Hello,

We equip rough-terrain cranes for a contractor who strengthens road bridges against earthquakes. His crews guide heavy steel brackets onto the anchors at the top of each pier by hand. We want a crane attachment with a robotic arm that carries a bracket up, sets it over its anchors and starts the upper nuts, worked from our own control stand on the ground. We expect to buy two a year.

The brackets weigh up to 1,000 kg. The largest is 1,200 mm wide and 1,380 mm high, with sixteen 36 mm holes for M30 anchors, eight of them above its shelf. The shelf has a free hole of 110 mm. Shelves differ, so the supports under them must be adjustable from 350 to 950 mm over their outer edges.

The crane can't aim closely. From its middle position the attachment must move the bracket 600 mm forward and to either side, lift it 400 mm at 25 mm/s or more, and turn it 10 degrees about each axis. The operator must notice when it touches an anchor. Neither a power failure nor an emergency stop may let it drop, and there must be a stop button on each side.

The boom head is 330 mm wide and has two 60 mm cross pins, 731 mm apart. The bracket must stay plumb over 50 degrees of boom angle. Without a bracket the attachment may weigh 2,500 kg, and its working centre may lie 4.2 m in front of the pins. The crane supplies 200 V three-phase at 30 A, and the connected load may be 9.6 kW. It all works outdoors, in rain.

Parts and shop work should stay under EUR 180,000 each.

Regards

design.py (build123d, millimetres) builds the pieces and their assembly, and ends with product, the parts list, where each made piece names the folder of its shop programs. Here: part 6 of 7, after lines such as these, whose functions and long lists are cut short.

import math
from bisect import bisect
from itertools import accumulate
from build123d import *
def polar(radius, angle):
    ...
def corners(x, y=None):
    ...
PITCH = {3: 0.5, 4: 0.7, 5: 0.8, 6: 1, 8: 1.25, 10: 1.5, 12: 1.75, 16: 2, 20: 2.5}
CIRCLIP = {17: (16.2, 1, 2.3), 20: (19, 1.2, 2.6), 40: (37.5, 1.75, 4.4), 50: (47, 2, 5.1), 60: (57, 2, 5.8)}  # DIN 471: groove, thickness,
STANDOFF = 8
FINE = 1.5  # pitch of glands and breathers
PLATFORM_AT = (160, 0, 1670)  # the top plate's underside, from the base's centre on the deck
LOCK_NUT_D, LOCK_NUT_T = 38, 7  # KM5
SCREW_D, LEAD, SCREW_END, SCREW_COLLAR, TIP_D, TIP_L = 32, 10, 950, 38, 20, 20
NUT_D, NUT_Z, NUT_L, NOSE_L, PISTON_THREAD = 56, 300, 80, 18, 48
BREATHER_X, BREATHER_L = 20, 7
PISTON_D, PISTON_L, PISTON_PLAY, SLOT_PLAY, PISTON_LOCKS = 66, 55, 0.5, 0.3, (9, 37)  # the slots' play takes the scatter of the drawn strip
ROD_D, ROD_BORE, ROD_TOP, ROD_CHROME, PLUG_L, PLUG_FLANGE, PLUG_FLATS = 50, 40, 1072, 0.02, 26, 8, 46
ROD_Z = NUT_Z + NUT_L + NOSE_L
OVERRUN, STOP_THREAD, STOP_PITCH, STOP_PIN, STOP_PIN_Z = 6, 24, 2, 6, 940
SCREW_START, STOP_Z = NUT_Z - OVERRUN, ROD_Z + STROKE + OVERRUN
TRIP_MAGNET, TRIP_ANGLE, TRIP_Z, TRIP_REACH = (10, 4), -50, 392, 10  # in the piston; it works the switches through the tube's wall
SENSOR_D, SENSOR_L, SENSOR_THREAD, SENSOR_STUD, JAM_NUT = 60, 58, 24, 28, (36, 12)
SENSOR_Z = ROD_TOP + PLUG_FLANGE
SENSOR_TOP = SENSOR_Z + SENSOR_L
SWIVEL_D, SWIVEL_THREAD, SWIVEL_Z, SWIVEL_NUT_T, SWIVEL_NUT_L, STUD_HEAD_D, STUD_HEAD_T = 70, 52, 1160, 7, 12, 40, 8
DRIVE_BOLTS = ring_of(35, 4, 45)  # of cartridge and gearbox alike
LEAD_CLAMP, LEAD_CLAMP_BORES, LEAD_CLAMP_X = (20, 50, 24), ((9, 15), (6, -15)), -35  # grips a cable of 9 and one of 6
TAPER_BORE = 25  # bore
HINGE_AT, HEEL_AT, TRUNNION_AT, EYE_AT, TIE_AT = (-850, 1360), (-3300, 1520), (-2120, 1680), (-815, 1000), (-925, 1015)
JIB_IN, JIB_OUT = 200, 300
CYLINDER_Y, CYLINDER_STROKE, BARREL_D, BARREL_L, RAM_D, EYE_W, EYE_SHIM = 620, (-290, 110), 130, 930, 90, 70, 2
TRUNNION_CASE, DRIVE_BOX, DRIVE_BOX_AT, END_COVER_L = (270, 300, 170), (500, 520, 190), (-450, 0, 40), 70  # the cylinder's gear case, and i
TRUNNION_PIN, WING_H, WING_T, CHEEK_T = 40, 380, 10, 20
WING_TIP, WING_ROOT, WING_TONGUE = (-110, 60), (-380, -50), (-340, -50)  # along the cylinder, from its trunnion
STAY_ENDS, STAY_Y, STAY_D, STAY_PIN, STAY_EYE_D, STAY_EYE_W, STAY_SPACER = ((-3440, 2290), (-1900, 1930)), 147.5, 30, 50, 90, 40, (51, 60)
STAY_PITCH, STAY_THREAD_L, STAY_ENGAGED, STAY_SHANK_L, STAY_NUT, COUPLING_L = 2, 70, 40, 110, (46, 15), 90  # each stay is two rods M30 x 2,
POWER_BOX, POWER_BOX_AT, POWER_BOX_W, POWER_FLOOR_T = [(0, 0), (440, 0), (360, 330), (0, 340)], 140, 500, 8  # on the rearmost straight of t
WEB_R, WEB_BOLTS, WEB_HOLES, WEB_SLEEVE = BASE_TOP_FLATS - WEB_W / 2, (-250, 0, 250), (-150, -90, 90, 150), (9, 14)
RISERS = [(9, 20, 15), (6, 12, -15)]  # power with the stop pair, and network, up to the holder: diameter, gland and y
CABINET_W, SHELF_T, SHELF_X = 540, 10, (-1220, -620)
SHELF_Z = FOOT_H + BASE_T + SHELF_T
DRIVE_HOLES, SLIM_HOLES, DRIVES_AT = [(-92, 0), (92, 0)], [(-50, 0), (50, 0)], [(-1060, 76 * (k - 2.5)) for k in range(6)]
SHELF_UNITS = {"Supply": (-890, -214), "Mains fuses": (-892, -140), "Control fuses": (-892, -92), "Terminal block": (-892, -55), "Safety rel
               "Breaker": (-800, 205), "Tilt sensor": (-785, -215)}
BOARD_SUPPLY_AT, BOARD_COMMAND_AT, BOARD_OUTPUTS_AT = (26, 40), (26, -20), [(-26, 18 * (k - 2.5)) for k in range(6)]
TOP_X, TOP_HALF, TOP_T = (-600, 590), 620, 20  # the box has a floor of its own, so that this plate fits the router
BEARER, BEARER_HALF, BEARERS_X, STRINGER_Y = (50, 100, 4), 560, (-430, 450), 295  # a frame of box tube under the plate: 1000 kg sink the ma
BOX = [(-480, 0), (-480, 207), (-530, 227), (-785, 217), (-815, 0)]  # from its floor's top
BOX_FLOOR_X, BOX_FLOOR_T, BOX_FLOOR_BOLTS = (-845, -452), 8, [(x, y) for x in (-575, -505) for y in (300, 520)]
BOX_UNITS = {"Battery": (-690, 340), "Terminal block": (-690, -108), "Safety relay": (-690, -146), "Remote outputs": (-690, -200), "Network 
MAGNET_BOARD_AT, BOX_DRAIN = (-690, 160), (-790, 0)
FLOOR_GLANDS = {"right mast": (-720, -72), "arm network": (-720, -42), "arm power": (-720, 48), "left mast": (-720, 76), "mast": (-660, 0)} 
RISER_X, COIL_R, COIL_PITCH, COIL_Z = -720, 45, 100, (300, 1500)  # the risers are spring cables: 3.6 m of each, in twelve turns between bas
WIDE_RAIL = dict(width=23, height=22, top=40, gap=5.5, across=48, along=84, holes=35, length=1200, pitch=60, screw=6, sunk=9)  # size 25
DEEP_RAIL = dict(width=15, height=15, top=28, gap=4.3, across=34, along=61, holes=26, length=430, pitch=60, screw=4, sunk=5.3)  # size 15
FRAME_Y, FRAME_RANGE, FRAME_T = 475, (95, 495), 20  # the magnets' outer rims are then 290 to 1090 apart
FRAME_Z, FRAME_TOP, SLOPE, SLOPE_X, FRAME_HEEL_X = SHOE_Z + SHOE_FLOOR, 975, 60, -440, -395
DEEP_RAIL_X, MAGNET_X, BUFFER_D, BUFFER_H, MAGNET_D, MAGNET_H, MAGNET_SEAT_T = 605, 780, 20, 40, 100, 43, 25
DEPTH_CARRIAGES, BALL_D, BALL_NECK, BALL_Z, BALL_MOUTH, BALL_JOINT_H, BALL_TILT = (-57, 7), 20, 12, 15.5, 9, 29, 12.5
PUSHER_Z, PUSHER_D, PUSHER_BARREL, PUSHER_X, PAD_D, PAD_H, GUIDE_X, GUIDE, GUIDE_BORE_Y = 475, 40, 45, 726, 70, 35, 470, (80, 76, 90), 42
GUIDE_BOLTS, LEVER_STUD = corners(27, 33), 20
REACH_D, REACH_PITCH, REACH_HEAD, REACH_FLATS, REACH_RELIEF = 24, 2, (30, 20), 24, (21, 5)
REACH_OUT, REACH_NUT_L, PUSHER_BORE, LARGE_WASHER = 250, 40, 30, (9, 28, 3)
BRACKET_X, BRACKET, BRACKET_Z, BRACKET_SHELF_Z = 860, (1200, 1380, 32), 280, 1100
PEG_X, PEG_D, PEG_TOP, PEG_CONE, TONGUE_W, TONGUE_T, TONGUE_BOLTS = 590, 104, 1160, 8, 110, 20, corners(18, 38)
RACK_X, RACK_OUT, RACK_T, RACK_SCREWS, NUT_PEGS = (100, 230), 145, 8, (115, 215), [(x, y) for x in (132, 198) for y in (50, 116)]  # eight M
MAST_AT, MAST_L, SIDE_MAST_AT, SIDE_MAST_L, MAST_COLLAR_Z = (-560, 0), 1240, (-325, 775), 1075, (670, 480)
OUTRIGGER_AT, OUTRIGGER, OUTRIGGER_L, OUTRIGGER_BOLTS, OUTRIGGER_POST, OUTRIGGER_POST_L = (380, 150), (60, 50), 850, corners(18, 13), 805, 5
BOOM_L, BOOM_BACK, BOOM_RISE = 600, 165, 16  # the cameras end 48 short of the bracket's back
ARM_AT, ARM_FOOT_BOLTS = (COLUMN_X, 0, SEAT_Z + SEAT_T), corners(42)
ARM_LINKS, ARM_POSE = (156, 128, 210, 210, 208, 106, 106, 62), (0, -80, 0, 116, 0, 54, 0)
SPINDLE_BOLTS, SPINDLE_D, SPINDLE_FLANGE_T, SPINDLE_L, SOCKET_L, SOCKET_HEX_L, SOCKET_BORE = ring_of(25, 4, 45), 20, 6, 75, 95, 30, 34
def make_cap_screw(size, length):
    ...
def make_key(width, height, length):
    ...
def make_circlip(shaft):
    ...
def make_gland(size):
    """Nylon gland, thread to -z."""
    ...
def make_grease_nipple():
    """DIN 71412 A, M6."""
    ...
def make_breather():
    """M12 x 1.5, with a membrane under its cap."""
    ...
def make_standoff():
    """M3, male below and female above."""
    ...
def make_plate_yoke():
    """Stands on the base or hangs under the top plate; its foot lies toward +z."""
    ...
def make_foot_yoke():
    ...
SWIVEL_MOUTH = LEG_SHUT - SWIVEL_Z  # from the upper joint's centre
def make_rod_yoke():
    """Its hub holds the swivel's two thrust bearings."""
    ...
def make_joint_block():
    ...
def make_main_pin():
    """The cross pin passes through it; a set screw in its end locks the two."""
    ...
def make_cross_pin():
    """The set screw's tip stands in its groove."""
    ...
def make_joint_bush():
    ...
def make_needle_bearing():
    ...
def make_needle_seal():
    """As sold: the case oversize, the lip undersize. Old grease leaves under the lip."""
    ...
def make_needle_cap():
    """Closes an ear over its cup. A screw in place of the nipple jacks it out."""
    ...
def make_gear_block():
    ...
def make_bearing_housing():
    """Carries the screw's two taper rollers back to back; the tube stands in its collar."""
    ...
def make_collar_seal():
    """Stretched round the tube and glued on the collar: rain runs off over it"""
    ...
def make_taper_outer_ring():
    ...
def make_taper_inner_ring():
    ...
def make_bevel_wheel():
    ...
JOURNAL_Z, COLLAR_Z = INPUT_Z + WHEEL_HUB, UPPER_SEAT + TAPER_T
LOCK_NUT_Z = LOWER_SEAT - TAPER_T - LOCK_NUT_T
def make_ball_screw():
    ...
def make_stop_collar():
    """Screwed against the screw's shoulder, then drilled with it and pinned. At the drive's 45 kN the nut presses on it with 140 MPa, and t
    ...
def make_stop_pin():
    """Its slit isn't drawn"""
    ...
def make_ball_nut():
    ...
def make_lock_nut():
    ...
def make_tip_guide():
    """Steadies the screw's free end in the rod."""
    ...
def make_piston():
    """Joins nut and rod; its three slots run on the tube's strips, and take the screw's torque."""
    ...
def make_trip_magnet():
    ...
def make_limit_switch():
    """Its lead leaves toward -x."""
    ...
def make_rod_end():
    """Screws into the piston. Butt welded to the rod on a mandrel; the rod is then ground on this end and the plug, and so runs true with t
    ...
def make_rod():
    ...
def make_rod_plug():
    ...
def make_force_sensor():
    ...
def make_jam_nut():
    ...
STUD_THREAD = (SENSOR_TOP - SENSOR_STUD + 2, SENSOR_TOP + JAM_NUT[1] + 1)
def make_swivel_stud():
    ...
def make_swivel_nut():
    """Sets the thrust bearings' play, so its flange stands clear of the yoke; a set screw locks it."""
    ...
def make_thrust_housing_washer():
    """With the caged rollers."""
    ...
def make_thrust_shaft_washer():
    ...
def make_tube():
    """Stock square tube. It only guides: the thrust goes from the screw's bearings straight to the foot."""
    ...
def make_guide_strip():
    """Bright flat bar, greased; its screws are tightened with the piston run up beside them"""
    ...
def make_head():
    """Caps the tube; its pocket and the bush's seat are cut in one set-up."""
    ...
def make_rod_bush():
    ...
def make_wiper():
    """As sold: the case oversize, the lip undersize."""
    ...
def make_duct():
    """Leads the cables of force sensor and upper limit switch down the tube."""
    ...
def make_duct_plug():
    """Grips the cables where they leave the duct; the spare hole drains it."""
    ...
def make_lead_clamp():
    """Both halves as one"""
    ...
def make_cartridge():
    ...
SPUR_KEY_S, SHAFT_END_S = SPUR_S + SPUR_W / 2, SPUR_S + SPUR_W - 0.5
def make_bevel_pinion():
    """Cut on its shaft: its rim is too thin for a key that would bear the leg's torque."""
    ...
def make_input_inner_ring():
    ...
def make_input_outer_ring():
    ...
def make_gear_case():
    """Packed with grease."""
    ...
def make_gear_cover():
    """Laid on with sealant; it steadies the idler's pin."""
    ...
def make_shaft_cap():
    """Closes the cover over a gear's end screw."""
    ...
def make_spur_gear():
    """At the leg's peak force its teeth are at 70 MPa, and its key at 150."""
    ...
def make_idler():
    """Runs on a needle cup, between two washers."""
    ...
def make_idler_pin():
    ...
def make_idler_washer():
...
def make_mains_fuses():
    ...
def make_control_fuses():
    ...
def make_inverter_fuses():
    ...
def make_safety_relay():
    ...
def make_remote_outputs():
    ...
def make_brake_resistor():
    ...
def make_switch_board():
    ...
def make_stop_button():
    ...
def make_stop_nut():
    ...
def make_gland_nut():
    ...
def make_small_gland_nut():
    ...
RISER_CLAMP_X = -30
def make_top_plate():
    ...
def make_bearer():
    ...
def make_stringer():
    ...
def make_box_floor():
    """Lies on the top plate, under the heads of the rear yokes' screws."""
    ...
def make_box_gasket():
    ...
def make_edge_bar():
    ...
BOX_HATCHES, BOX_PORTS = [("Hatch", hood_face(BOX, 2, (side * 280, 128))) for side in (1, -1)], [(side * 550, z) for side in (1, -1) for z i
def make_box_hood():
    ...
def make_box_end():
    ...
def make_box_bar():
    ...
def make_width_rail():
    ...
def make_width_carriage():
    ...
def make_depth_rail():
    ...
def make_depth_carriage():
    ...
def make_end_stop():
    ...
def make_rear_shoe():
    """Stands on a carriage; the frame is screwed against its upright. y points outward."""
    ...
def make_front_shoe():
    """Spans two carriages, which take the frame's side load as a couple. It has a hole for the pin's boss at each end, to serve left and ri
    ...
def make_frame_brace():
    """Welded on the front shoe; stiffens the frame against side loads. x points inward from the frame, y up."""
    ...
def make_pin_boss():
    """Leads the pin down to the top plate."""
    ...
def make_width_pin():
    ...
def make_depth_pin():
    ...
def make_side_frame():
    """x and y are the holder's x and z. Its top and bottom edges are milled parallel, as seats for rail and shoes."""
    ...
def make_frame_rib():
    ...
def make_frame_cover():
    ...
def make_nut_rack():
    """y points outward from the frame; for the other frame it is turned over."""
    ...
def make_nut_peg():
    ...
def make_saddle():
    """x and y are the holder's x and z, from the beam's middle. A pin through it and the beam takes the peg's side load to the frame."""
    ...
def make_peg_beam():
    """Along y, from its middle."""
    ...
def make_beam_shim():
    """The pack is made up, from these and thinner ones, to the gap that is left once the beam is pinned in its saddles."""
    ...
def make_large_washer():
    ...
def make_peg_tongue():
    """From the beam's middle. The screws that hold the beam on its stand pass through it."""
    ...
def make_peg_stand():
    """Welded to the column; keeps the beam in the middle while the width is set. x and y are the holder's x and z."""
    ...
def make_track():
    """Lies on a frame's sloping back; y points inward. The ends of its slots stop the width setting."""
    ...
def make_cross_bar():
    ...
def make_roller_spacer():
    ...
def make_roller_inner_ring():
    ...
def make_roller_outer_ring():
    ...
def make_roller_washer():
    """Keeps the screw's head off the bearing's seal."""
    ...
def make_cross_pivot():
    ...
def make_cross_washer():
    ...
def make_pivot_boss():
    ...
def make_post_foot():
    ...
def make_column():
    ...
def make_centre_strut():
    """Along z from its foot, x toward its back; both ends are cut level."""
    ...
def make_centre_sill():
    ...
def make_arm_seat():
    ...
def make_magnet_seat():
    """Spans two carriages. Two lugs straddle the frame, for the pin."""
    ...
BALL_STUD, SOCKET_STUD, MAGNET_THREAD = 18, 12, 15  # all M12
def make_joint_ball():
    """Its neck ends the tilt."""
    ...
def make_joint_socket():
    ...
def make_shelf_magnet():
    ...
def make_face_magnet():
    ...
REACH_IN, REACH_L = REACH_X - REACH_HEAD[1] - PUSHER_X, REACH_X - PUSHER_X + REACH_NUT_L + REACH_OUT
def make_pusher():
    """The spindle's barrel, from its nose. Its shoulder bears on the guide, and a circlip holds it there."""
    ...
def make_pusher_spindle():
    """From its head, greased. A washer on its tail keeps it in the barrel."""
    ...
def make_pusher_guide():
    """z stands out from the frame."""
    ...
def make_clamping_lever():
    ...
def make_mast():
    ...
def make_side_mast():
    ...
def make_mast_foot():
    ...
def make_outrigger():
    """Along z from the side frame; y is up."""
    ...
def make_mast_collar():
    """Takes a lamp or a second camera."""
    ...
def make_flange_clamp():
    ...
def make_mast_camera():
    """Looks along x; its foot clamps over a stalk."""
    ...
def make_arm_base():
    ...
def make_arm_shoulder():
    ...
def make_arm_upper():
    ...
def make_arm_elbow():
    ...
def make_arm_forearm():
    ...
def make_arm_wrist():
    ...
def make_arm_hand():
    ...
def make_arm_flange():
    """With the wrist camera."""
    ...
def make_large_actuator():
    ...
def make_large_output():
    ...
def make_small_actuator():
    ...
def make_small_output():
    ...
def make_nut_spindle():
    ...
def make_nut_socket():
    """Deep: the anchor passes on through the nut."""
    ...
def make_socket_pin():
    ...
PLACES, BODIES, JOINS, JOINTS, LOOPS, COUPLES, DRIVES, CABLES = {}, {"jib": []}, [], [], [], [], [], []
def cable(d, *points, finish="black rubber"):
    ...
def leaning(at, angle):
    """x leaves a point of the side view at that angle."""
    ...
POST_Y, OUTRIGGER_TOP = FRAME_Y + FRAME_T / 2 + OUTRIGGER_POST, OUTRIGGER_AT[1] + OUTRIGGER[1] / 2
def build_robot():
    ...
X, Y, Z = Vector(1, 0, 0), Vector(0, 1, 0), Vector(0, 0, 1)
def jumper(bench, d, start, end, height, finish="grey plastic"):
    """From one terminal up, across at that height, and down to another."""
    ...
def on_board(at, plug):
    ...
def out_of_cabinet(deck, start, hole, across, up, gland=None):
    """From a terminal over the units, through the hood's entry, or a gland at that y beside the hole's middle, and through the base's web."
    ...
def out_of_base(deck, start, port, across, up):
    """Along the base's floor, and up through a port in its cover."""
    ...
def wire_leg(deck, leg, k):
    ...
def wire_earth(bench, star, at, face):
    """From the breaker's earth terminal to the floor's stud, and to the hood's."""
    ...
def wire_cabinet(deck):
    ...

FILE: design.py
def wire_attachment(deck, box):
    """Supply and network come up the crane's boom to the two sockets, and go on past the hinge to the cabinet; the inverters' EtherCAT and torque-off leads come back the same way."""
    fixed, shelf = deck.at(body="jib"), deck.at(Pos(0, 0, SHELF_Z))
    wing = fixed.at(leaning(TRUNNION_AT, CYLINDER_ANGLE) * Pos(0, 0, WING_T + 8 - WING_H / 2))
    breaker, fuses = (lambda y: terminal("Breaker", MAIN_BREAKER_AT, y)), (lambda y: terminal("Inverter fuses", POWER_FUSES_AT, y))
    inverter = lambda side, y: terminal("Inverter", INVERTERS_AT[side > 0], y)
    unit = lambda piece, y: terminal(piece, SHELF_UNITS[piece], y)
    socket = lambda side: box.via((SOCKET_AT[0], side * (POWER_BOX_W / 2 - 14), SOCKET_AT[1]), -side * Y)
    down = lambda at: [box.via((*at, 60), -Z), box.via((*at, -45), -Z)]
    from_inverter = lambda side, y, gland: [box.via(inverter(side, y), Z), box.via(((inverter(side, y)[0] + gland[0]) / 2, (inverter(side, y)[1] + gland[1]) / 2, 205), (1, -side * 0.4, 0)), *down(gland)]
    cable(13, socket(1), box.via((190, 170, 250), X), box.via(breaker(18), -Z))
    wire_earth(box, breaker(25), *POWER_EARTH)
    jumper(box, 13, breaker(0), fuses(14), 175)

    def to_cabinet(d, start, side, aside, wall, end):
        x, z = wall
        cable(d, *start, *(wing.via((s, side * aside, 0), X) for s in WING_TONGUE), fixed.via((-1750, side * aside, 1500), X), fixed.via((-1250, side * (aside + 40), 1350), (0.4, 0, -1)),
              deck.via((-1300, side * (aside + 110), 1000), (0.1, 0, -1)), deck.via((x - 30, side * 290, SHELF_Z + z + 130), (0, side, -0.6)), shelf.via((x - 10, side * 355, z + 45), -Z),
              shelf.via((x, side * (CABINET_W / 2 + 35), z), -side * Y), shelf.via((x, side * (CABINET_W / 2 - 20), z), -side * Y), shelf.via(((x + 2 * end[0]) / 3, end[1] - 32, z - 60), (0.6, 0, -1)), shelf.via(end, -Z))

    to_cabinet(13, [box.via(breaker(-18), Z), box.via((325, 80, 140), -Y), *down(POWER_GLANDS[2])], 1, 20, INLET_AT, unit("Breaker", 20))
    to_cabinet(8, [socket(-1), box.via((250, -40, 260), X), *down(POWER_GLANDS[1])], -1, 20, INLET_AT, unit("Controller", 5))
    to_cabinet(6, from_inverter(1, -38, SIGNAL_GLANDS[2]), 1, 40, OUTLET_AT, terminal("Servo drive", DRIVES_AT[5], 23))
    to_cabinet(5, from_inverter(-1, 38, SIGNAL_GLANDS[1]), -1, 40, OUTLET_AT, way_of(SHELF_UNITS["Terminal block"], 6, 1))
    jumper(box, 6, inverter(1, -30), inverter(-1, 22), 225, "green plastic")
    jumper(box, 5, inverter(1, -22), inverter(-1, 30), 215, "yellow plastic")
    for side in (1, -1):
        jumper(box, 9, fuses(6 * side - 8), inverter(side, side * 14), 240 + 8 * side)
        jumper(box, 7, inverter(side, side * 38), terminal("Brake resistor", RESISTORS_AT[side > 0]), 200)
        motor = deck.at(Pos(0, side * CYLINDER_Y, 0) * leaning(TRUNNION_AT, CYLINDER_ANGLE), ("right", "left")[side > 0] + " cylinder")
        back = DRIVE_BOX_AT[0] - DRIVE_BOX[0] / 2
        for d, place, glands, step in ((9, 0, POWER_GLANDS, 0), (6, -side * 11, SIGNAL_GLANDS, 40)):  # motor and brake; encoder and limit switches
            y = -side * (160 - step)
            cable(d, *from_inverter(side, place, glands[(0, 3)[side > 0]]), *(fixed.via((-2760 - step, side * out, 1410), side * Y) for out in (160, JIB_OUT - 20)), fixed.via((-2780 - step, side * 345, 1520), Z),
                  fixed.via((-2800 - step, side * 350, 1750), Z), motor.via((back - 70, y, -70), Z), motor.via((back, y, -10), X))


def wire_risers(deck, holder, top):
    """Two spring cables, wound together, are stretched between glands in the base's middle and a clamp in the top plate's. They stay on that line, inside the ring of legs."""
    turns, lean = (COIL_Z[1] - COIL_Z[0]) // COIL_PITCH, Vector(PLATFORM_AT[0], PLATFORM_AT[1]) / (COIL_Z[1] - COIL_Z[0])
    ends = [(way_of(SHELF_UNITS["Terminal block"], 11, 1), way_of(BOX_UNITS["Terminal block"], 2, 1)),
            (terminal("Controller", SHELF_UNITS["Controller"], -5), terminal("Network switch", BOX_UNITS["Network switch"], 42))]
    for (d, _, y), (start, end) in zip(RISERS, ends):
        side, coil = math.copysign(1, y), []
        for k in range(4 * turns + 1):
            angle, rise = 90 * (k + side), k * COIL_PITCH / 4
            coil.append(deck.via(Vector(*polar(COIL_R, angle), COIL_Z[0] + rise) + lean * rise, Vector(*polar(COIL_R, angle + 90), COIL_PITCH / math.tau), deck.body if k <= 2 * turns else holder.body))
        grips = [holder.via((x + way * LEAD_CLAMP[0] / 2, y, z - LEAD_CLAMP[2] / 2), -X) for x, z in ((RISER_CLAMP_X, 0), (BEARERS_X[0], -BEARER[1])) for way in (1, -1)]
        cable(d, *out_of_cabinet(deck, start, RISER_HOLE, 6 * side, 0, y), *out_of_base(deck, (-WEB_R, RISER_HOLE), (0, y), 0, 0), *coil,
              holder.via((40, y, -75), Z), *grips, holder.via((RISER_X + 70, y, -85), (-1, 0, 0.4)), top.via((RISER_X, y, -45), Z), top.via((RISER_X, y, 60), Z),
              top.via(((RISER_X + end[0]) / 2, (y + end[1]) / 2, 170), (0.3, -1, 0)), top.via(end, -Z))

def wire_holder(deck, holder):
    top = holder.at(Pos(0, 0, TOP_T + BOX_FLOOR_T))
    at = lambda piece, y: terminal(piece, BOX_UNITS[piece], y)
    wire_risers(deck, holder, top)
    way = lambda k, side: way_of(BOX_UNITS["Terminal block"], k, side)
    jumper(top, 7, way(2, -1), at("Battery", -32), 195, "red plastic")  # charges it
    jumper(top, 4, way(9, -1), at("Safety relay", 6), 140, "yellow plastic")  # the stop pair
    jumper(top, 7, at("Battery", 5), at("Control fuses", -11), 200, "red plastic")
    jumper(top, 6, at("Control fuses", -2), at("Safety relay", -6), 175, "red plastic")  # for the arm, through one contact
    jumper(top, 5, at("Control fuses", 5), on_board(MAGNET_BOARD_AT, BOARD_SUPPLY_AT), 185, "red plastic")
    jumper(top, 4, at("Control fuses", 12), at("Network switch", 32), 135, "red plastic")
    jumper(top, 4, at("Network switch", 22), at("Remote outputs", -8), 110, "green plastic")
    jumper(top, 4, at("Remote outputs", 8), on_board(MAGNET_BOARD_AT, BOARD_COMMAND_AT), 150)

    def under_floor(start, gland):
        x, y = FLOOR_GLANDS[gland]
        return [top.via(start, Z), top.via(((start[0] + x) / 2, (start[1] + y) / 2, 160), (-0.2, y - start[1], 0)), top.via((x, y, 40), -Z), top.via((x, y, -40), -Z)]

    rise = lambda x, y, z: [holder.via((x, y, 0), Z), holder.via((x, y, z), Z)]
    cable(4, *under_floor(at("Network switch", 12), "mast"), holder.via((MAST_AT[0] - 50, 0, -45), X), *rise(*MAST_AT, TOP_T + BOX_FLOOR_T + 8 + MAST_L))
    for d, start, gland, side in ((6, at("Safety relay", 0), "arm power", 1), (4, at("Network switch", 2), "arm network", -1)):
        y, z = side * (LEAD_CLAMP[1] / 2 + 8), -BEARER[1] - 8
        cable(d, *under_floor(start, gland), *(holder.via((BEARERS_X[0] + x, y, z), X) for x in (-100, 30)), holder.via((RISER_CLAMP_X, y, -12), X), holder.via((ARM_AT[0] - 45, side * 8, -35), X), *rise(ARM_AT[0], side * 3, ARM_AT[2] + 100))
    for side, name in ((1, "left"), (-1, "right")):
        x, y = SIDE_MAST_AT[0], side * SIDE_MAST_AT[1]
        cable(4, *under_floor(at("Network switch", -14 + 5 * side), f"{name} mast"), holder.via((RISER_X + 20, side * 150, -35), side * Y), holder.via((-620, side * 520, -12), (1, side, 0)),
              holder.via((x - 30, y - side * 30, -40), (1, side, 0)), *rise(x, y, 8 + SIDE_MAST_L))

        # The leads of magnets and camera run up the outside of the frame, with a loop for each setting
        frame, y = holder.at(body=f"{name} frame"), side * (FRAME_Y + 25)

        def lead(j, start):
            port, z = BOX_PORTS[3 * (side < 0) + j]
            return [top.via(start, Z), top.via((start[0] + 30, start[1] + side * 50, 165 - 8 * j), (0.2, side, 0)), top.via((-570, port - side * 50, z + 10), (0.2, side, -0.2)), top.via((BOX[0][0] - 12, port, z), X),
                    top.via((BOX[0][0] + 25, port, z), X), top.via((-330 + 8 * j, side * 590, 200), Z), frame.via((-290, side * (FRAME_Y + 75), 400 - 8 * j), X), frame.via((-240, y + side * 30, 300 - 8 * j), (0.3, 0, -1)),
                    frame.via((-150, y, 230 - 8 * j), X), frame.via((280, y, 230 - 8 * j), X)]

        coil = lambda j: on_board(MAGNET_BOARD_AT, BOARD_OUTPUTS_AT[3 * (side > 0) + j])
        seat = FRAME_TOP + DEEP_RAIL["top"] + MAGNET_SEAT_T + BALL_JOINT_H
        cable(5, *lead(0, coil(0)), frame.via((410, y, 330), Z), frame.via((410, y, 640), Z), frame.via((520, y + side * 25, 560), (1, 0, -0.3)), holder.via((MAGNET_X, side * (FRAME_Y + 85), seat - 60), Z, f"{name} magnet"),
              holder.via((MAGNET_X, side * (FRAME_Y + MAGNET_D / 2), seat + 15), -side * Y, f"{name} magnet"))
        rod = side * (FRAME_Y + FRAME_T / 2 + GUIDE_BORE_Y)
        cable(5, *lead(1, coil(1)), frame.via((480, rod, 260), X + Z), *(frame.via((x, rod, PUSHER_Z - PUSHER_BARREL / 2 - 3), X) for x in (600, PUSHER_X - 60)),
              frame.via((PUSHER_X, rod, PUSHER_Z - 150), -Z), frame.via((PUSHER_X + 55, rod, PUSHER_Z - 260), X), *(holder.via((BRACKET_X - PAD_H + 12, rod, PUSHER_Z - z), Z, f"{name} pad") for z in (150, PAD_D / 2)))
        x, post, z, nose = OUTRIGGER_AT[0], side * POST_Y, OUTRIGGER_TOP + 8 + OUTRIGGER_POST_L + BOOM_RISE, OUTRIGGER_AT[0] + BOOM_L - BOOM_BACK
        cable(4, *lead(2, at("Network switch", -36 + 5 * side)), frame.via((x, y + side * 90, OUTRIGGER_TOP + 3), side * Y), frame.via((x, post - side * 110, OUTRIGGER_TOP + 3), side * Y),
              frame.via((x, post - side * 16, OUTRIGGER_TOP + 110), Z), frame.via((x, post - side * 16, z - 110), Z), frame.via((x + 60, post - side * 14, z - 14), X),
              frame.via((nose - 60, post - side * 13, z), X), frame.via((nose, post - side * 13, z), X))


def lay_cables(deck, power_box, legs, holder):
    wire_attachment(deck, power_box)
    wire_cabinet(deck)
    for k, leg in enumerate(legs):
        wire_leg(deck, leg, k)
    wire_holder(deck, holder)


# ---------------------------------------------------------------- The pieces

ALUMINIUM, STRONG_ALUMINIUM, ALLOY_STEEL, STRUCTURAL = "aluminium 6061-T6", "aluminium 7075-T6", "alloy steel 42CrMo4", "structural steel S355"
BLACK, GRAPHITE, ORANGE, TAUPE, BLUE = "#2a2a2c anodised aluminium", "#3c3c3e anodised aluminium", "#e8891c anodised aluminium", "#3a3936 paint", "#1a1aa6 paint"
PIECES = {}


def thread(male, d, pitch, start, end):
    start, end = (p if isinstance(p, (tuple, list)) else (0, 0, p) for p in (start, end))
    return {"male": male, "d": d, "pitch": pitch, "from": list(start), "to": list(end)}


def made(name, material, finish, *threads):
    PIECES[name] = {"folder": name.lower().replace(" ", "_"), "material": material, "finish": finish, **({"threads": list(threads)} if threads else {})}


def bought(name, sold_as, material, finish, grams, *threads, **more):
    PIECES[name] = {"bought": sold_as, "material": material, "finish": finish, "grams": grams, **({"threads": list(threads)} if threads else {}), **more}


for piece in ("Plate yoke", "Foot yoke", "Joint block"):
    made(piece, ALLOY_STEEL, "#303032 paint")
made("Rod yoke", ALLOY_STEEL, "#303032 paint", thread(False, SWIVEL_THREAD, 1.5, SWIVEL_MOUTH, SWIVEL_MOUTH - SWIVEL_NUT_L - 1))
made("Main pin", "stainless steel 420", "stainless steel")
made("Cross pin", "bearing steel 100Cr6", "ground steel")
for piece in ("Spur gear", "Idler"):
    made(piece, ALLOY_STEEL, "grey steel")
made("Guide strip", "steel C45", "bright steel")
made("Collar seal", "rubber EPDM", "black rubber")
for piece in ("Gear block", "Bearing housing", "Head", "Cartridge", "Gear case", "Gear cover", "Pod", "Needle cap"):
    made(piece, ALUMINIUM, GRAPHITE)
for piece in ("Shaft cap", "Pod lid"):
    made(piece, ALUMINIUM, ORANGE)
made("Tube", "aluminium 6063-T6", GRAPHITE)
made("Duct", "aluminium 6063-T6", ORANGE)
made("Tip guide", "acetal (POM)", "white plastic")
made("Piston", "phosphor bronze", "bronze", thread(False, PISTON_THREAD, 1.5, NUT_Z + NUT_L, NUT_Z + NUT_L + PISTON_L))
made("Rod", STRUCTURAL, "chrome")
made("Rod end", STRUCTURAL, "chrome", thread(True, PISTON_THREAD, 1.5, ROD_Z, NUT_Z + NUT_L + PISTON_L))
made("Rod plug", STRUCTURAL, "chrome", thread(False, SENSOR_THREAD, 2, SENSOR_Z, ROD_TOP - PLUG_L))
made("Swivel stud", ALLOY_STEEL, "bright steel", thread(True, SENSOR_THREAD, 2, *STUD_THREAD))
made("Swivel nut", STRONG_ALUMINIUM, "#2f5a34 anodised aluminium", thread(True, SWIVEL_THREAD, 1.5, SWIVEL_Z + 3, SWIVEL_Z + SWIVEL_NUT_L))
made("Amplifier board", "FR4", "green")

bought("Joint bush", "flanged composite bush 30 x 34 x 16, flange 42", "mild steel strip with sintered bronze and PTFE lining", "tin-plated steel", 31)
bought("Needle bearing", "full-complement drawn cup needle bearing HN2016, 20 x 26 x 16, 33 kN static, greased", "bearing steel", "bright steel", 22)
bought("Rod bush", "wrapped composite bush 50 x 55 x 40", "mild steel strip with sintered bronze and PTFE lining", "tin-plated steel", 124)
bought("Wiper", "rod wiper 50 x 60 x 7/10, NBR on a steel case", "rubber", "black rubber", 22)
for piece, grams in (("Taper outer ring", 86), ("Taper inner ring", 174)):
    bought(piece, "taper roller bearing 31305, 25 x 62 x 18.25, greased", "bearing steel 100Cr6", "ground steel", grams)
for piece, grams in (("Thrust housing washer", 37), ("Thrust shaft washer", 23)):
    bought(piece, "greased cylindrical roller thrust bearing 25 x 42 x 11 (81105), 76 kN static", "bearing steel 100Cr6", "ground steel", grams)
for piece in ("Input outer ring", "Input inner ring"):
    PIECES[piece] = {"bought": "BEARING 6203"}
BALL_SCREW = "ball screw and nut 32 x 10, thread 610 long, 47.1 kN, nut with nose M48 x 1.5, ends machined to order"
bought("Ball screw", BALL_SCREW, "bearing steel", "bright steel", 4150, thread(True, SCREW_D, LEAD, SCREW_START, STOP_Z), thread(True, STOP_THREAD, STOP_PITCH, STOP_Z, SCREW_END),
       thread(True, TAPER_BORE, 1.5, JOURNAL_Z, LOCK_NUT_Z + LOCK_NUT_T + 1))
bought("Ball nut", BALL_SCREW, "bearing steel", "grey steel", 1100, thread(False, SCREW_D, LEAD, NUT_Z, ROD_Z), thread(True, PISTON_THREAD, 1.5, NUT_Z + NUT_L, ROD_Z))
bought("Lock nut", "bearing lock nut KM5, M25 x 1.5, self-locking", "steel", "blackened steel", 28, thread(False, TAPER_BORE, 1.5, 0, LOCK_NUT_T))
bought("Bevel wheel", "hardened bevel gear, module 2, 48 teeth, bore 20 with keyway", "case-hardened steel", "grey steel", 620)
bought("Bevel pinion", "hardened bevel pinion shaft, module 2, 16 teeth, end machined to order", "case-hardened steel", "grey steel", 240, thread(False, 6, 1, SHAFT_END_S, SHAFT_END_S - 16))
bought("Idler pin", "needle bearing shaft 20 h5 x 55, hardened and ground", "bearing steel", "ground steel", 135)
bought("Idler washer", "axial washer AS2035, 20 x 35 x 1", "spring steel", "bright steel", 5)
bought("Needle seal", "lip seal for drawn cups G20 x 26 x 4, NBR", "rubber", "black rubber", 2)
bought("End washer", "large washer ISO 7094, 6.6 x 22 x 2", "steel", "zinc steel", 5)
bought("Lead clamp", "twin cable clamp for 9 and 6 mm, with a centre hole for M6", "pa6", "black plastic", 22)
SERVO = "AC servo motor 200 V 1 kW, 3.2 N m, 3000 rpm, with planetary gearbox 5:1, brake 24 V 5 N m and absolute encoder"
bought("Gearbox case", SERVO, "steel", "#303032 paint", 1050, *[thread(False, 6, 1, (x, y, 0), (x, y, -13)) for x, y in DRIVE_BOLTS])
bought("Gearbox carrier", SERVO, "steel", "bright steel", 550, thread(False, 6, 1, CARRIER_END, CARRIER_END - 16))
bought("Servo stator", SERVO, "aluminium, electrical steel and copper", "#8c8e90 paint", 2100)
bought("Servo rotor", SERVO, "steel and magnets", "bright steel", 1050)
bought("Servo brake", SERVO, "steel and copper", "blackened steel", 600)
bought("Servo encoder", SERVO, "aluminium", "aluminium", 90)
bought("Servo cap", SERVO, "aluminium", "#303032 paint", 280)
bought("Force sensor", "tension and compression load cell 50 kN, 350 ohm bridge, M24 x 2", "stainless steel", "stainless steel", 1150,
       thread(True, SENSOR_THREAD, 2, SENSOR_Z - SENSOR_STUD, SENSOR_Z), thread(False, SENSOR_THREAD, 2, SENSOR_TOP, SENSOR_TOP - SENSOR_STUD))
bought("Jam nut", "thin nut ISO 8675 M24 x 2", "steel", "zinc steel", 64, thread(False, SENSOR_THREAD, 2, 0, JAM_NUT[1]))
bought("Gland M12", "cable gland M12 x 1.5, cable 3 to 6.5 mm, nylon, IP68", "pa6", "black plastic", 4, thread(True, 12, 1.5, 0, -8))
bought("Breather", "pressure compensation vent M12 x 1.5, IP67, 4 l/min", "pa6", "black plastic", 3, thread(True, 12, FINE, 0, -BREATHER_L))
bought("Grease nipple", "straight cone-head grease nipple M6 (DIN 71412 A)", "steel", "zinc steel", 3, thread(True, 6, 1, 0, -5.5))
bought("Duct plug", "rubber end plug for tube 20 x 15 x 2, pierced as a grommet for cables of 4 and 3", "rubber", "black rubber", 2)
PIECES["Lid seal"] = {"bought": "ORING {}x{}".format(*O_RING)}
PIECES["Trip magnet"] = {"bought": "MAGNET {}x{}".format(*TRIP_MAGNET)}
bought("Limit switch", "magnetic limit switch for cylinders, 24 V 0.1 A, normally closed, IP67, with a two-core lead of 3", "pa6", "black plastic", 12)
bought("Stop pin", "spring pin ISO 8752 6 x 36", "spring steel", "blackened spring steel", 5)
bought("Standoff", "hexagon standoff M3 x 8, male and female", "brass", "brass", 2, thread(True, 3, 0.5, 0, -6), thread(False, 3, 0.5, STANDOFF, STANDOFF - 6))

for piece in ("Fork back", "Fork sole", "Fork throat", "Fork cap", "Fork upright", "Fork tine", "Hinge sleeve", "Eye sleeve", "Fork tie", "Deck beam", "Gusset", "Jib side", "Jib top", "Jib bottom", "Jib sleeve", "Jib tie", "Jib deck",
              "Lifting lug", "Wing", "Trunnion cheek", "Stay sleeve", "Stay doubler", "Stay spacer", "Pin cap", "Power floor", "Floor strap", "Fork doubler", "Diaphragm", "Deck pad", "Deck strip"):
    made(piece, STRUCTURAL, TAUPE)
made("Stay", ALLOY_STEEL, TAUPE, thread(True, STAY_D, STAY_PITCH, 0, STAY_THREAD_L), thread(True, STAY_D, STAY_PITCH, STAY_ROD_L, STAY_ROD_L - STAY_THREAD_L))
made("Stay eye", ALLOY_STEEL, TAUPE, thread(False, STAY_D, STAY_PITCH, (STAY_SHANK_L, 0, 0), (STAY_START - 4 * STAY_PITCH, 0, 0)))
made("Deck plate", STRUCTURAL, "#4c4c4c paint")
for piece in ("Thrust ring", "Trunnion ring"):
    made(piece, "phosphor bronze", "bronze")
for piece in ("Power gasket", "Cabinet gasket", "Box gasket"):
    made(piece, "rubber EPDM", "black rubber")
for piece in ("Adapter cheek", "Adapter web"):
    made(piece, STRUCTURAL, BLUE)
for piece in ("Hinge pin", "Heel pin", "Trunnion pin", "Anchor pin", "Stay pin"):
    made(piece, ALLOY_STEEL, "zinc steel")
for piece in ("Power hood", "Power end", "Cabinet hood", "Cabinet side", "Box hood", "Box end", "Hatch"):
    made(piece, "aluminium 5052-H32", "#363638 paint")
for piece in ("Foot", "Joint post", "Base plate", "Base cover", "Shelf", "Top plate", "Side frame", "Rear shoe", "Post foot", "Arm seat", "Pivot boss", "Magnet seat", "Pusher guide", "Mast foot", "Outrigger", "Web sleeve",
              "Web cover", "Box floor", "Saddle", "Peg beam", "Peg", "Peg stand", "Nut rack"):
    made(piece, ALUMINIUM, BLACK)
for piece in ("Base web", "Bearer", "Stringer", "Column", "Centre strut", "Centre sill"):
    made(piece, "aluminium 6063-T6", BLACK)
for piece in ("Mast", "Side mast", "Outrigger post", "Camera boom"):
    made(piece, ALLOY_STEEL, "#2a2a2c paint")
for piece in ("Front shoe", "Frame brace", "Pin boss", "Peg tongue"):
    made(piece, STRUCTURAL, "#2a2a2c paint")
for piece in ("Track", "Cross bar"):
    made(piece, ALUMINIUM, "#555557 anodised aluminium")
for piece in ("Edge bar", "Box bar", "Frame rib", "Side trim", "Rear trim"):
    made(piece, ALUMINIUM, ORANGE)
made("Roller spacer", "stainless steel 303", "stainless steel")
made("Nut peg", ALUMINIUM, BLACK, thread(True, 8, 1.25, -RACK_T, -2.5))
made("Nut spindle", ALLOY_STEEL, "blackened steel")
made("Frame cover", ALUMINIUM, "#b8b4b0 anodised aluminium")
made("Cross pivot", ALLOY_STEEL, "zinc steel", thread(True, 12, 1.75, -20, -3))
made("Switch board", "FR4", "green")
made("Pusher", ALUMINIUM, BLACK, thread(False, REACH_D, REACH_PITCH, 0, -REACH_NUT_L))
made("Pusher spindle", "stainless steel 303", "stainless steel", thread(True, REACH_D, REACH_PITCH, -REACH_L, -REACH_HEAD[1] - REACH_RELIEF[1]))
made("Stop collar", ALLOY_STEEL, "bright steel", thread(False, STOP_THREAD, STOP_PITCH, STOP_Z, SCREW_END))
made("Tine end", STRUCTURAL, TAUPE)
made("Beam shim", "stainless steel 304", "stainless steel")
for piece in ("Power lid", "Breaker end"):
    made(piece, "aluminium 5052-H32", "#363638 paint")

for piece in ("Roller inner ring", "Roller outer ring"):
    PIECES[piece] = {"bought": "BEARING 608"}
bought("Roller washer", "shim ring 8 x 12 x 1", "stainless steel", "stainless steel", 0.5)
bought("Cross washer", "PTFE thrust washer 20.3 x 30 x 1", "PTFE", "white plastic", 1)
bought("Big bush", "wrapped composite bush 60 x 65 x 40", "mild steel strip with sintered bronze and PTFE lining", "tin-plated steel", 147)
bought("Eye shim", "shim ring DIN 988 60 x 75 x 2", "spring steel", "bright steel", 25)
bought("Stay nut", "thin nut ISO 8675 M30 x 2", "steel", "zinc steel", 135, thread(False, STAY_D, STAY_PITCH, 0, STAY_NUT[1]))
bought("Stay coupling", "hexagon coupling nut DIN 6334 M30 x 2, 90 long, class 10", "steel", "zinc steel", 830, thread(False, STAY_D, STAY_PITCH, 0, COUPLING_L))
LEVELLER = "electric cylinder 80 kN, stroke 400, bushed trunnions, spherical rod eye, ball screw, brake motor 200 V 1.5 kW, absolute encoder and two limit switches"
bought("Level cylinder", LEVELLER, "steel", "#454545 paint", 78000)
bought("Level ram", LEVELLER, "steel", "#d8d8d4 paint", 24000)
bought("Inverter", "vector inverter 200 V 1.5 kW with EtherCAT, encoder and limit inputs, braking chopper, safe torque off and safe brake output", "aluminium and plastic", "dark grey plastic", 1700)
bought("Brake resistor", "braking resistor 100 ohm in an aluminium case, 200 W, 800 W for 30 s, with thermal switch", "aluminium", "aluminium", 340)
bought("Inverter fuses", "fuse block 250 V, two three-pole ways of 16 A", "plastic and copper", "grey plastic", 200)
bought("Mains fuses", "fuse block 250 V, six three-pole ways of 10 A slow and one of 6 A", "plastic and copper", "grey plastic", 330)
bought("Control fuses", "electronic circuit protector 24 V, eight ways of 1 to 15 A", "plastic and copper", "grey plastic", 200)
bought("Safety relay", "safety relay 24 V, two channels, monitored; two contacts of 8 A open at once and three after 0.3 s", "plastic and copper", "yellow plastic", 220)
bought("Remote outputs", "Ethernet output module 24 V, four latching relays that keep their state without network", "plastic and copper", "grey plastic", 170)
bought("Servo drive", "servo drive 200 V 1 kW, 18 A peak, 24 V logic and sensor supply, EtherCAT, limit inputs, safe torque off, braking resistor", "aluminium and plastic", "dark grey plastic", 1600)
bought("Supply", "power supply 200 V to 24 V 600 W, 25 A", "aluminium", "aluminium", 1300)
bought("Contactor", "safety contactor, three poles, 32 A, coil 24 V", "plastic and copper", "grey plastic", 600)
bought("Breaker", "earth-leakage circuit breaker, three poles, 200 V 30 A", "plastic and copper", "grey plastic", 450)
bought("Controller", "real-time controller 24 V 30 W with EtherCAT, CAN and safety inputs", "aluminium", "black", 900)
bought("Battery", "backed-up supply 24 V 7 Ah with charger, fuse and lead cells", "lead cells in a steel case", "black", 6200)
bought("Network switch", "Ethernet switch 24 V, eight ports with power", "steel", "black", 500)
STOP = "mushroom stop switch 22 mm, twist release, two NC contacts"
bought("Stop button", STOP, "pa6", "red plastic", 56, thread(True, 22, 1.5, 0, -13))
bought("Stop nut", STOP, "pa6", "grey plastic", 4, thread(False, 22, 1.5, 0, -6))
bought("Gland M20", "nylon gland M20 x 1.5 for cable 7 to 13", "pa6", "black plastic", 13, thread(True, 20, 1.5, 0, -8))
bought("Supply socket", "keyed panel plug M20, three poles and earth, 250 V 30 A, IP67", "pa6 and brass", "blue plastic", 30, thread(True, 20, 1.5, 0, -10))
bought("Network socket", "keyed panel socket M20, Ethernet and two stop-circuit pairs, IP67", "pa6 and brass", "black plastic", 25, thread(True, 20, 1.5, 0, -10))
bought("Cable entry", "multi-cable grommet for a hole of 38 in 2 mm sheet, pierced for two cables each of 9, 6 and 5, IP65", "rubber", "black rubber", 9)
bought("Web grommet", "rubber grommet for a hole of 36 in a 3 mm wall, bore 28", "rubber", "black rubber", 7)
bought("Port grommet", "rubber grommet for a hole of 50 in 8 mm plate, bore 42", "rubber", "black rubber", 15)
bought("Mast grommet", "rubber grommet for a hole of 33 in 2 mm sheet, bore 25", "rubber", "black rubber", 6)
for piece, grams in (("Hatch gasket", 10), ("Power lid gasket", 13)):
    bought(piece, "self-adhesive closed-cell EPDM foam gasket, soft, 10 wide and 6 thick", "foam", "black rubber", grams)
bought("Drain plug", "enclosure drain plug M12 x 1.5 with a labyrinth, IP66", "pa6", "black plastic", 3, thread(True, 12, FINE, 0, -BREATHER_L))
bought("Vent cowl", "rain cowl for fans of 120, with mat holder and foamed-on seal, IP55 with its mat", "ASA", "#363638 plastic", 190)
bought("Filter mat", "washable filter mat G3, 124 across and 12 thick", "foam", "grey plastic", 5)
bought("Breaker handle", "side-operated rotary handle for breakers, lockable, IP65, with its seal and shaft", "pa6 and steel", "black plastic", 90)
bought("Terminal block", "twelve miniature feed-through terminals 4 mm2, 32 A each, on a rail with end clamps", "pa6 and copper", "grey plastic", 110)
bought("Rivet nut", "closed-end blind rivet nut M5, spacer head 4 high, sheet 0.5 to 3", "steel", "zinc steel", 4, thread(False, 5, 0.8, *RIVET_NUT_THREAD))
bought("Earth lug", "crimp ring terminal M5 for an earth wire of 4 to 6 mm2", "copper, tinned", "yellow plastic", 2)
bought("Fan", "fan 120 x 120 x 25, 24 V 4 W, 100 m3/h in free air", "pa6", "black plastic", 160)
bought("Tilt sensor", "two-axis inclinometer 24 V, CAN, 0.1 degrees", "aluminium", "black", 120)
bought("Gland nut", "nylon gland nut M20 x 1.5", "pa6", "black plastic", 2, thread(False, 20, 1.5, 0, -6))
bought("Small gland nut", "nylon gland nut M12 x 1.5", "pa6", "black plastic", 1, thread(False, 12, 1.5, 0, -4))
for piece, rail, sold_as, grams in (("Width", WIDE_RAIL, "profile rail 25, 1200 long, with carriages of 26.5 kN", (3850, 510)), ("Depth", DEEP_RAIL, "profile rail 15, 430 long, with carriages of 11.4 kN", (625, 180))):
    bought(f"{piece} rail", sold_as, "bearing steel", "blackened steel", grams[0])
    bought(f"{piece} carriage", sold_as, "bearing steel", "ground steel", grams[1], *[thread(False, rail["screw"], PITCH[rail["screw"]], (x, y, rail["top"]), (x, y, rail["top"] - rail["screw"] - 2)) for x, y in corners(rail["holes"] / 2)])
bought("Shelf magnet", "holding electromagnet 100 x 43, 24 V 22 W, 3.5 kN, tapped M12", "soft steel and potted copper", "zinc steel", 2200, thread(False, 12, 1.75, 0, MAGNET_THREAD))
bought("Face magnet", "holding electromagnet 70 x 35, 24 V 12 W, 1.5 kN, tapped M12", "soft steel and potted copper", "zinc steel", 880, thread(False, 12, 1.75, 0, MAGNET_THREAD))
BALL_JOINT = "axial ball joint with two studs M12 and a friction spring, 25 kN in compression, 5 kN in tension"
bought("Joint ball", BALL_JOINT, "hardened steel", "zinc steel", 60, thread(True, 12, 1.75, 0, -BALL_STUD))
bought("Joint socket", BALL_JOINT, "hardened steel", "zinc steel", 110, thread(True, 12, 1.75, BALL_JOINT_H, BALL_JOINT_H + SOCKET_STUD))
bought("Large washer", "large washer ISO 7094, 9 x 28 x 3", "steel", "zinc steel", 13)
bought("Clamping lever", "clamping screw M8 x 20 with a lever of 63 and a brass tip", "steel and zinc", "black paint", 85, thread(True, 8, 1.25, 0, -LEVER_STUD))
for piece, grip, grams in (("Width pin", 80, 64), ("Depth pin", 60, 51), ("Peg pin", TONGUE_W, 82)):
    bought(piece, f"detent pin 10 x {grip} with ring, stainless, 47 kN double shear", "stainless steel 304", "stainless steel", grams)
bought("End stop", "round stop 20 x 40 with a stud M6 x 12", "steel", "blackened steel", 100, thread(True, 6, 1, 0, -12))
bought("Socket pin", "retaining pin 4 x 34 for impact sockets", "hardened steel", "bright steel", 3)
bought("Flange clamp", "base plate tube clamp for 25 mm, with its clamping screw", "aluminium", "black paint", 170)
bought("Tee clamp", "tee tube clamp for 25 and 16 mm, with its clamping screws", "aluminium", "black paint", 110)
bought("Mast collar", "tube clamp collar for 25 mm, with its clamping screw", "aluminium", "black paint", 75)
bought("Mast camera", "network camera IP67, 4 W, on a clamp for 25 mm tube", "aluminium", "black paint", 260)
bought("Boom camera", "bullet network camera IP67, 3 W, 90 degree lens, on a right-angle clamp for 16 mm tube", "aluminium", "black paint", 90)
bought("Nut socket", "deep magnetic socket 46 mm, half-inch drive", "chrome-vanadium steel", "blackened steel", 700)
bought("Bracket", "welded earthquake bracket 1200 x 1380, the work", "steel", "#8c8c8a paint", 585000, prop=True)
ARM = "seven-axis robot arm, reach 902, 8.2 kg, 24 V, actuators with strain wave gears 100:1 and torque sensors"
for piece, grams in (("Arm base", 1000), ("Arm shoulder", 560), ("Arm upper", 450), ("Arm elbow", 450), ("Arm forearm", 400), ("Arm wrist", 270), ("Arm hand", 270)):
    bought(piece, ARM, "carbon fibre and aluminium", "white paint", grams)
bought("Arm flange", ARM, "aluminium", "white paint", 440, *[thread(False, 6, 1, (x, y, ARM_LINKS[7]), (x, y, ARM_LINKS[7] - 10)) for x, y in SPINDLE_BOLTS])
for piece, grams in (("Large actuator", 660), ("Large output", 110), ("Small actuator", 370), ("Small output", 55)):
    bought(piece, ARM, "aluminium and steel", "dark grey paint", grams)


def list_standard_parts():
    """Screws, nuts, keys and circlips are known by their names."""
    for name in PLACES:
        kind, _, size = name.rpartition(" ")
        if kind in ("Screw", "Set screw", "Nut") and size.startswith("M"):
            PIECES[name] = {"bought": {"Screw": "ISO4762", "Set screw": "ISO4026", "Nut": "ISO10511"}[kind] + " " + size}
        elif kind == "Key":
            bought(name, "parallel key DIN 6885 A " + size.replace("x", " x "), "steel C45", "bright steel", round(math.prod(map(int, size.split("x"))) * 0.0073, 1))
        elif kind == "Circlip":
            groove, thickness, width = CIRCLIP[int(size)]
            bought(name, f"shaft circlip DIN 471 {size} x {thickness}", "spring steel", "blackened spring steel", round(groove * thickness * width * 0.027, 1))


def copies(name, piece):
    return [place * piece for place in PLACES[name]]


if __name__ == "__main__":
    order = build_robot()
    list_standard_parts()
    assembly = Compound(children=[
        *copies("Adapter web", make_adapter_web()),  # Adapter web
        *copies("Adapter cheek", make_adapter_cheek()),  # Adapter cheek
        *copies("Jib side", make_jib_side()),  # Jib side
        *copies("Jib top", make_jib_top()),  # Jib top
        *copies("Jib bottom", make_jib_bottom()),  # Jib bottom
        *copies("Jib sleeve", make_jib_sleeve()),  # Jib sleeve
        *copies("Stay sleeve", make_stay_sleeve()),  # Stay sleeve
        *copies("Stay doubler", make_stay_doubler()),  # Stay doubler
        *copies("Lifting lug", make_lifting_lug()),  # Lifting lug
        *copies("Wing", make_wing()),  # Wing
        *copies("Trunnion cheek", make_trunnion_cheek()),  # Trunnion cheek
        *copies("Jib tie", make_jib_tie()),  # Jib tie
        *copies("Jib deck", make_jib_deck()),  # Jib deck
        *copies("Power floor", make_power_floor()),  # Power floor
        *copies("Floor strap", make_floor_strap()),  # Floor strap
        *copies("Screw M8x120", make_cap_screw(8, 120)),  # Screw M8x120
        *copies("Big bush", make_big_bush()),  # Big bush
        *copies("Gland M20", make_gland(20)),  # Gland M20
        *copies("Gland M12", make_gland(12)),  # Gland M12
        *copies("Inverter", make_inverter()),  # Inverter
        *copies("Brake resistor", make_brake_resistor()),  # Brake resistor
        *copies("Breaker", make_breaker()),  # Breaker
        *copies("Inverter fuses", make_inverter_fuses()),  # Inverter fuses
        *copies("Power hood", make_power_hood()),  # Power hood
        *copies("Power end", make_power_end()),  # Power end
        *copies("Breaker end", make_breaker_end()),  # Breaker end
        *copies("Power lid", make_power_lid()),  # Power lid
        *copies("Power lid gasket", make_power_lid_gasket()),  # Power lid gasket
        *copies("Breaker handle", make_breaker_handle()),  # Breaker handle
        *copies("Drain plug", make_drain_plug()),  # Drain plug
        *copies("Rivet nut", make_rivet_nut()),  # Rivet nut
        *copies("Hatch gasket", make_hatch_gasket()),  # Hatch gasket
        *copies("Earth lug", make_earth_lug()),  # Earth lug
        *copies("Supply socket", make_supply_socket()),  # Supply socket
        *copies("Gland nut", make_gland_nut()),  # Gland nut
        *copies("Network socket", make_network_socket()),  # Network socket
        *copies("Power gasket", make_power_gasket()),  # Power gasket
        *copies("Hatch", make_hatch()),  # Hatch
        *copies("Breather", make_breather()),  # Breather
        *copies("Small gland nut", make_small_gland_nut()),  # Small gland nut
        *copies("Thrust ring", make_thrust_ring()),  # Thrust ring
        *copies("Heel pin", make_heel_pin()),  # Heel pin
        *copies("Eye shim", make_eye_shim()),  # Eye shim
        *copies("Circlip 60", make_circlip(60)),  # Circlip 60
        *copies("Stay coupling", make_stay_coupling()),  # Stay coupling
        *copies("Stay nut", make_stay_nut()),  # Stay nut
        *copies("Stay", make_stay()),  # Stay
        *copies("Stay eye", make_stay_eye()),  # Stay eye
        *copies("Stay spacer", make_stay_spacer()),  # Stay spacer
        *copies("Stay pin", make_stay_pin()),  # Stay pin
        *copies("Pin cap", make_pin_cap()),  # Pin cap
        *copies("Anchor pin", make_anchor_pin()),  # Anchor pin
        *copies("Circlip 50", make_circlip(50)),  # Circlip 50
        *copies("Fork upright", make_fork_upright()),  # Fork upright
        *copies("Fork tine", make_fork_tine()),  # Fork tine
        *copies("Fork doubler", make_fork_doubler()),  # Fork doubler
        *copies("Fork back", make_fork_back()),  # Fork back
        *copies("Fork sole", make_fork_sole()),  # Fork sole
        *copies("Fork throat", make_fork_throat()),  # Fork throat
        *copies("Fork cap", make_fork_cap()),  # Fork cap
        *copies("Diaphragm", make_diaphragm()),  # Diaphragm
        *copies("Tine end", make_tine_end()),  # Tine end
        *copies("Hinge sleeve", make_hinge_sleeve()),  # Hinge sleeve
        *copies("Eye sleeve", make_eye_sleeve()),  # Eye sleeve
        *copies("Fork tie", make_fork_tie()),  # Fork tie
        *copies("Deck beam", make_deck_beam()),  # Deck beam
        *copies("Gusset", make_gusset()),  # Gusset
        *copies("Deck pad", make_deck_pad()),  # Deck pad
        *copies("Deck plate", make_deck_plate()),  # Deck plate
        *copies("Deck strip", make_deck_strip()),  # Deck strip
        *copies("Hinge pin", make_hinge_pin()),  # Hinge pin

        *copies("Level cylinder", make_level_cylinder()),  # Level cylinder
        *copies("Level ram", make_level_ram()),  # Level ram
        *copies("Trunnion ring", make_trunnion_ring()),  # Trunnion ring
        *copies("Trunnion pin", make_trunnion_pin()),  # Trunnion pin
        *copies("Base plate", make_base_plate()),  # Base plate
        *copies("Foot", make_foot()),  # Foot
        *copies("Joint post", make_joint_post()),  # Joint post
        *copies("Plate yoke", make_plate_yoke()),  # Plate yoke
        *copies("Joint bush", make_joint_bush()),  # Joint bush
        *copies("Base web", make_base_web()),  # Base web
        *copies("Web cover", make_web_cover()),  # Web cover
        *copies("Web grommet", make_web_grommet()),  # Web grommet
        *copies("Web sleeve", make_web_sleeve()),  # Web sleeve
        *copies("Base cover", make_base_cover()),  # Base cover
        *copies("Port grommet", make_port_grommet()),  # Port grommet
        *copies("Shelf", make_shelf()),  # Shelf
        *copies("Servo drive", make_servo_drive()),  # Servo drive
        *copies("Supply", make_supply()),  # Supply
        *copies("Mains fuses", make_mains_fuses()),  # Mains fuses
        *copies("Control fuses", make_control_fuses()),  # Control fuses
        *copies("Terminal block", make_terminal_block()),  # Terminal block
        *copies("Safety relay", make_safety_relay()),  # Safety relay
        *copies("Controller", make_controller()),  # Controller
        *copies("Contactor", make_contactor()),  # Contactor
        *copies("Tilt sensor", make_tilt_sensor()),  # Tilt sensor
        *copies("Standoff", make_standoff()),  # Standoff
        *copies("Switch board", make_switch_board()),  # Switch board
        *copies("Cabinet hood", make_cabinet_hood()),  # Cabinet hood
        *copies("Cabinet side", make_cabinet_side()),  # Cabinet side
        *copies("Fan", make_fan()),  # Fan
        *copies("Vent cowl", make_vent_cowl()),  # Vent cowl
        *copies("Filter mat", make_filter_mat()),  # Filter mat
        *copies("Stop button", make_stop_button()),  # Stop button
        *copies("Stop nut", make_stop_nut()),  # Stop nut
        *copies("Side trim", make_side_trim()),  # Side trim
        *copies("Rear trim", make_rear_trim()),  # Rear trim
        *copies("Cable entry", make_cable_entry()),  # Cable entry
        *copies("Cabinet gasket", make_cabinet_gasket()),  # Cabinet gasket
        *copies("Joint block", make_joint_block()),  # Joint block
        *copies("Main pin", make_main_pin()),  # Main pin
        *copies("Bearing housing", make_bearing_housing()),  # Bearing housing
        *copies("Taper outer ring", make_taper_outer_ring()),  # Taper outer ring
        *copies("Taper inner ring", make_taper_inner_ring()),  # Taper inner ring
        *copies("Ball screw", make_ball_screw()),  # Ball screw
        *copies("Ball nut", make_ball_nut()),  # Ball nut
        *copies("Lock nut", make_lock_nut()),  # Lock nut
        *copies("Stop collar", make_stop_collar()),  # Stop collar
        *copies("Stop pin", make_stop_pin()),  # Stop pin
        *copies("Tip guide", make_tip_guide()),  # Tip guide
        *copies("Circlip 20", make_circlip(20)),  # Circlip 20
        *copies("Piston", make_piston()),  # Piston
        *copies("Trip magnet", make_trip_magnet()),  # Trip magnet
        *copies("Rod", make_rod()),  # Rod
        *copies("Rod end", make_rod_end()),  # Rod end
        *copies("Rod plug", make_rod_plug()),  # Rod plug
        *copies("Tube", make_tube()),  # Tube
        *copies("Collar seal", make_collar_seal()),  # Collar seal
        *copies("Guide strip", make_guide_strip()),  # Guide strip
        *copies("Head", make_head()),  # Head
        *copies("Rod bush", make_rod_bush()),  # Rod bush
        *copies("Wiper", make_wiper()),  # Wiper
        *copies("Duct", make_duct()),  # Duct
        *copies("Duct plug", make_duct_plug()),  # Duct plug
        *copies("Limit switch", make_limit_switch()),  # Limit switch
        *copies("Force sensor", make_force_sensor()),  # Force sensor
        *copies("Swivel stud", make_swivel_stud()),  # Swivel stud
        *copies("Thrust housing washer", make_thrust_housing_washer()),  # Thrust housing washer
        *copies("Thrust shaft washer", make_thrust_shaft_washer()),  # Thrust shaft washer
        *copies("Swivel nut", make_swivel_nut()),  # Swivel nut
        *copies("Jam nut", make_jam_nut()),  # Jam nut
        *copies("Rod yoke", make_rod_yoke()),  # Rod yoke
        *copies("Needle seal", make_needle_seal()),  # Needle seal
        *copies("Needle bearing", make_needle_bearing()),  # Needle bearing
        *copies("Key 6x6x20", make_key(6, 6, 20)),  # Key 6x6x20
        *copies("Bevel wheel", make_bevel_wheel()),  # Bevel wheel
        *copies("Gear block", make_gear_block()),  # Gear block
        *copies("Grease nipple", make_grease_nipple()),  # Grease nipple
        *copies("Lead clamp", make_lead_clamp()),  # Lead clamp
        *copies("Foot yoke", make_foot_yoke()),  # Foot yoke
        *copies("Cartridge", make_cartridge()),  # Cartridge
        *copies("Input outer ring", make_input_outer_ring()),  # Input outer ring
        *copies("Input inner ring", make_input_inner_ring()),  # Input inner ring
        *copies("Bevel pinion", make_bevel_pinion()),  # Bevel pinion
        *copies("Circlip 17", make_circlip(17)),  # Circlip 17
        *copies("Key 5x5x20", make_key(5, 5, 20)),  # Key 5x5x20
        *copies("Gear case", make_gear_case()),  # Gear case
        *copies("Idler pin", make_idler_pin()),  # Idler pin
        *copies("Servo stator", make_servo_stator()),  # Servo stator
        *copies("Servo rotor", make_servo_rotor()),  # Servo rotor
        *copies("Gearbox carrier", make_gearbox_carrier()),  # Gearbox carrier
        *copies("Gearbox case", make_gearbox_case()),  # Gearbox case
        *copies("Servo brake", make_servo_brake()),  # Servo brake
        *copies("Servo encoder", make_servo_encoder()),  # Servo encoder
        *copies("Servo cap", make_servo_cap()),  # Servo cap
        *copies("Idler washer", make_idler_washer()),  # Idler washer
        *copies("Idler", make_idler()),  # Idler
        *copies("Spur gear", make_spur_gear()),  # Spur gear
        *copies("End washer", make_end_washer()),  # End washer
        *copies("Gear cover", make_gear_cover()),  # Gear cover
        *copies("Shaft cap", make_shaft_cap()),  # Shaft cap
        *copies("Pod", make_pod()),  # Pod
        *copies("Amplifier board", make_amplifier_board()),  # Amplifier board
        *copies("Pod lid", make_pod_lid()),  # Pod lid
        *copies("Lid seal", make_lid_seal()),  # Lid seal
        *copies("Cross pin", make_cross_pin()),  # Cross pin
        *copies("Needle cap", make_needle_cap()),  # Needle cap
        *copies("Top plate", make_top_plate()),  # Top plate
        *copies("Bearer", make_bearer()),  # Bearer
        *copies("Stringer", make_stringer()),  # Stringer
        *copies("Box floor", make_box_floor()),  # Box floor
        *copies("Edge bar", make_edge_bar()),  # Edge bar
        *copies("Width carriage", make_width_carriage()),  # Width carriage
        *copies("Width rail", make_width_rail()),  # Width rail
        *copies("Post foot", make_post_foot()),  # Post foot
        *copies("Column", make_column()),  # Column
        *copies("Centre sill", make_centre_sill()),  # Centre sill
        *copies("Centre strut", make_centre_strut()),  # Centre strut
        *copies("Arm seat", make_arm_seat()),  # Arm seat
        *copies("Peg stand", make_peg_stand()),  # Peg stand
        *copies("Pivot boss", make_pivot_boss()),  # Pivot boss
        *copies("Rear shoe", make_rear_shoe()),  # Rear shoe
        *copies("Front shoe", make_front_shoe()),  # Front shoe
        *copies("Frame brace", make_frame_brace()),  # Frame brace
        *copies("Pin boss", make_pin_boss()),  # Pin boss
        *copies("Side frame", make_side_frame()),  # Side frame
        *copies("Width pin", make_width_pin()),  # Width pin
        *copies("Frame rib", make_frame_rib()),  # Frame rib
        *copies("Track", make_track()),  # Track
        *copies("Frame cover", make_frame_cover()),  # Frame cover
        *copies("Outrigger", make_outrigger()),  # Outrigger
        *copies("Depth rail", make_depth_rail()),  # Depth rail
        *copies("Depth carriage", make_depth_carriage()),  # Depth carriage
        *copies("Saddle", make_saddle()),  # Saddle
        *copies("Nut rack", make_nut_rack()),  # Nut rack
        *copies("Nut peg", make_nut_peg()),  # Nut peg
        *copies("End stop", make_end_stop()),  # End stop
        *copies("Magnet seat", make_magnet_seat()),  # Magnet seat
        *copies("Joint ball", make_joint_ball()),  # Joint ball
        *copies("Joint socket", make_joint_socket()),  # Joint socket
        *copies("Shelf magnet", make_shelf_magnet()),  # Shelf magnet
        *copies("Depth pin", make_depth_pin()),  # Depth pin
        *copies("Pusher guide", make_pusher_guide()),  # Pusher guide
        *copies("Pusher", make_pusher()),  # Pusher
        *copies("Pusher spindle", make_pusher_spindle()),  # Pusher spindle
        *copies("Large washer", make_large_washer()),  # Large washer
        *copies("Circlip 40", make_circlip(40)),  # Circlip 40
        *copies("Face magnet", make_face_magnet()),  # Face magnet
        *copies("Clamping lever", make_clamping_lever()),  # Clamping lever
        *copies("Cross bar", make_cross_bar()),  # Cross bar
        *copies("Roller spacer", make_roller_spacer()),  # Roller spacer
        *copies("Roller inner ring", make_roller_inner_ring()),  # Roller inner ring
        *copies("Roller outer ring", make_roller_outer_ring()),  # Roller outer ring
        *copies("Roller washer", make_roller_washer()),  # Roller washer
        *copies("Cross washer", make_cross_washer()),  # Cross washer
        *copies("Cross pivot", make_cross_pivot()),  # Cross pivot
        *copies("Arm base", make_arm_base()),  # Arm base
        *copies("Large actuator", make_large_actuator()),  # Large actuator
        *copies("Large output", make_large_output()),  # Large output
        *copies("Arm shoulder", make_arm_shoulder()),  # Arm shoulder
        *copies("Arm upper", make_arm_upper()),  # Arm upper
        *copies("Arm elbow", make_arm_elbow()),  # Arm elbow
        *copies("Arm forearm", make_arm_forearm()),  # Arm forearm
        *copies("Small actuator", make_small_actuator()),  # Small actuator
        *copies("Small output", make_small_output()),  # Small output
        *copies("Arm wrist", make_arm_wrist()),  # Arm wrist
        *copies("Arm hand", make_arm_hand()),  # Arm hand
        *copies("Arm flange", make_arm_flange()),  # Arm flange
        *copies("Nut spindle", make_nut_spindle()),  # Nut spindle
        *copies("Nut socket", make_nut_socket()),  # Nut socket
        *copies("Socket pin", make_socket_pin()),  # Socket pin
        *copies("Peg beam", make_peg_beam()),  # Peg beam
        *copies("Peg tongue", make_peg_tongue()),  # Peg tongue
        *copies("Beam shim", make_beam_shim()),  # Beam shim
        *copies("Battery", make_battery()),  # Battery
        *copies("Remote outputs", make_remote_outputs()),  # Remote outputs
        *copies("Network switch", make_network_switch()),  # Network switch
        *copies("Flange clamp", make_flange_clamp()),  # Flange clamp
        *copies("Box hood", make_box_hood()),  # Box hood
        *copies("Box end", make_box_end()),  # Box end
        *copies("Mast grommet", make_mast_grommet()),  # Mast grommet
        *copies("Box bar", make_box_bar()),  # Box bar
        *copies("Box gasket", make_box_gasket()),  # Box gasket
        *copies("Mast", make_mast()),  # Mast
        *copies("Mast collar", make_mast_collar()),  # Mast collar
        *copies("Mast camera", make_mast_camera()),  # Mast camera
        *copies("Mast foot", make_mast_foot()),  # Mast foot
        *copies("Side mast", make_side_mast()),  # Side mast
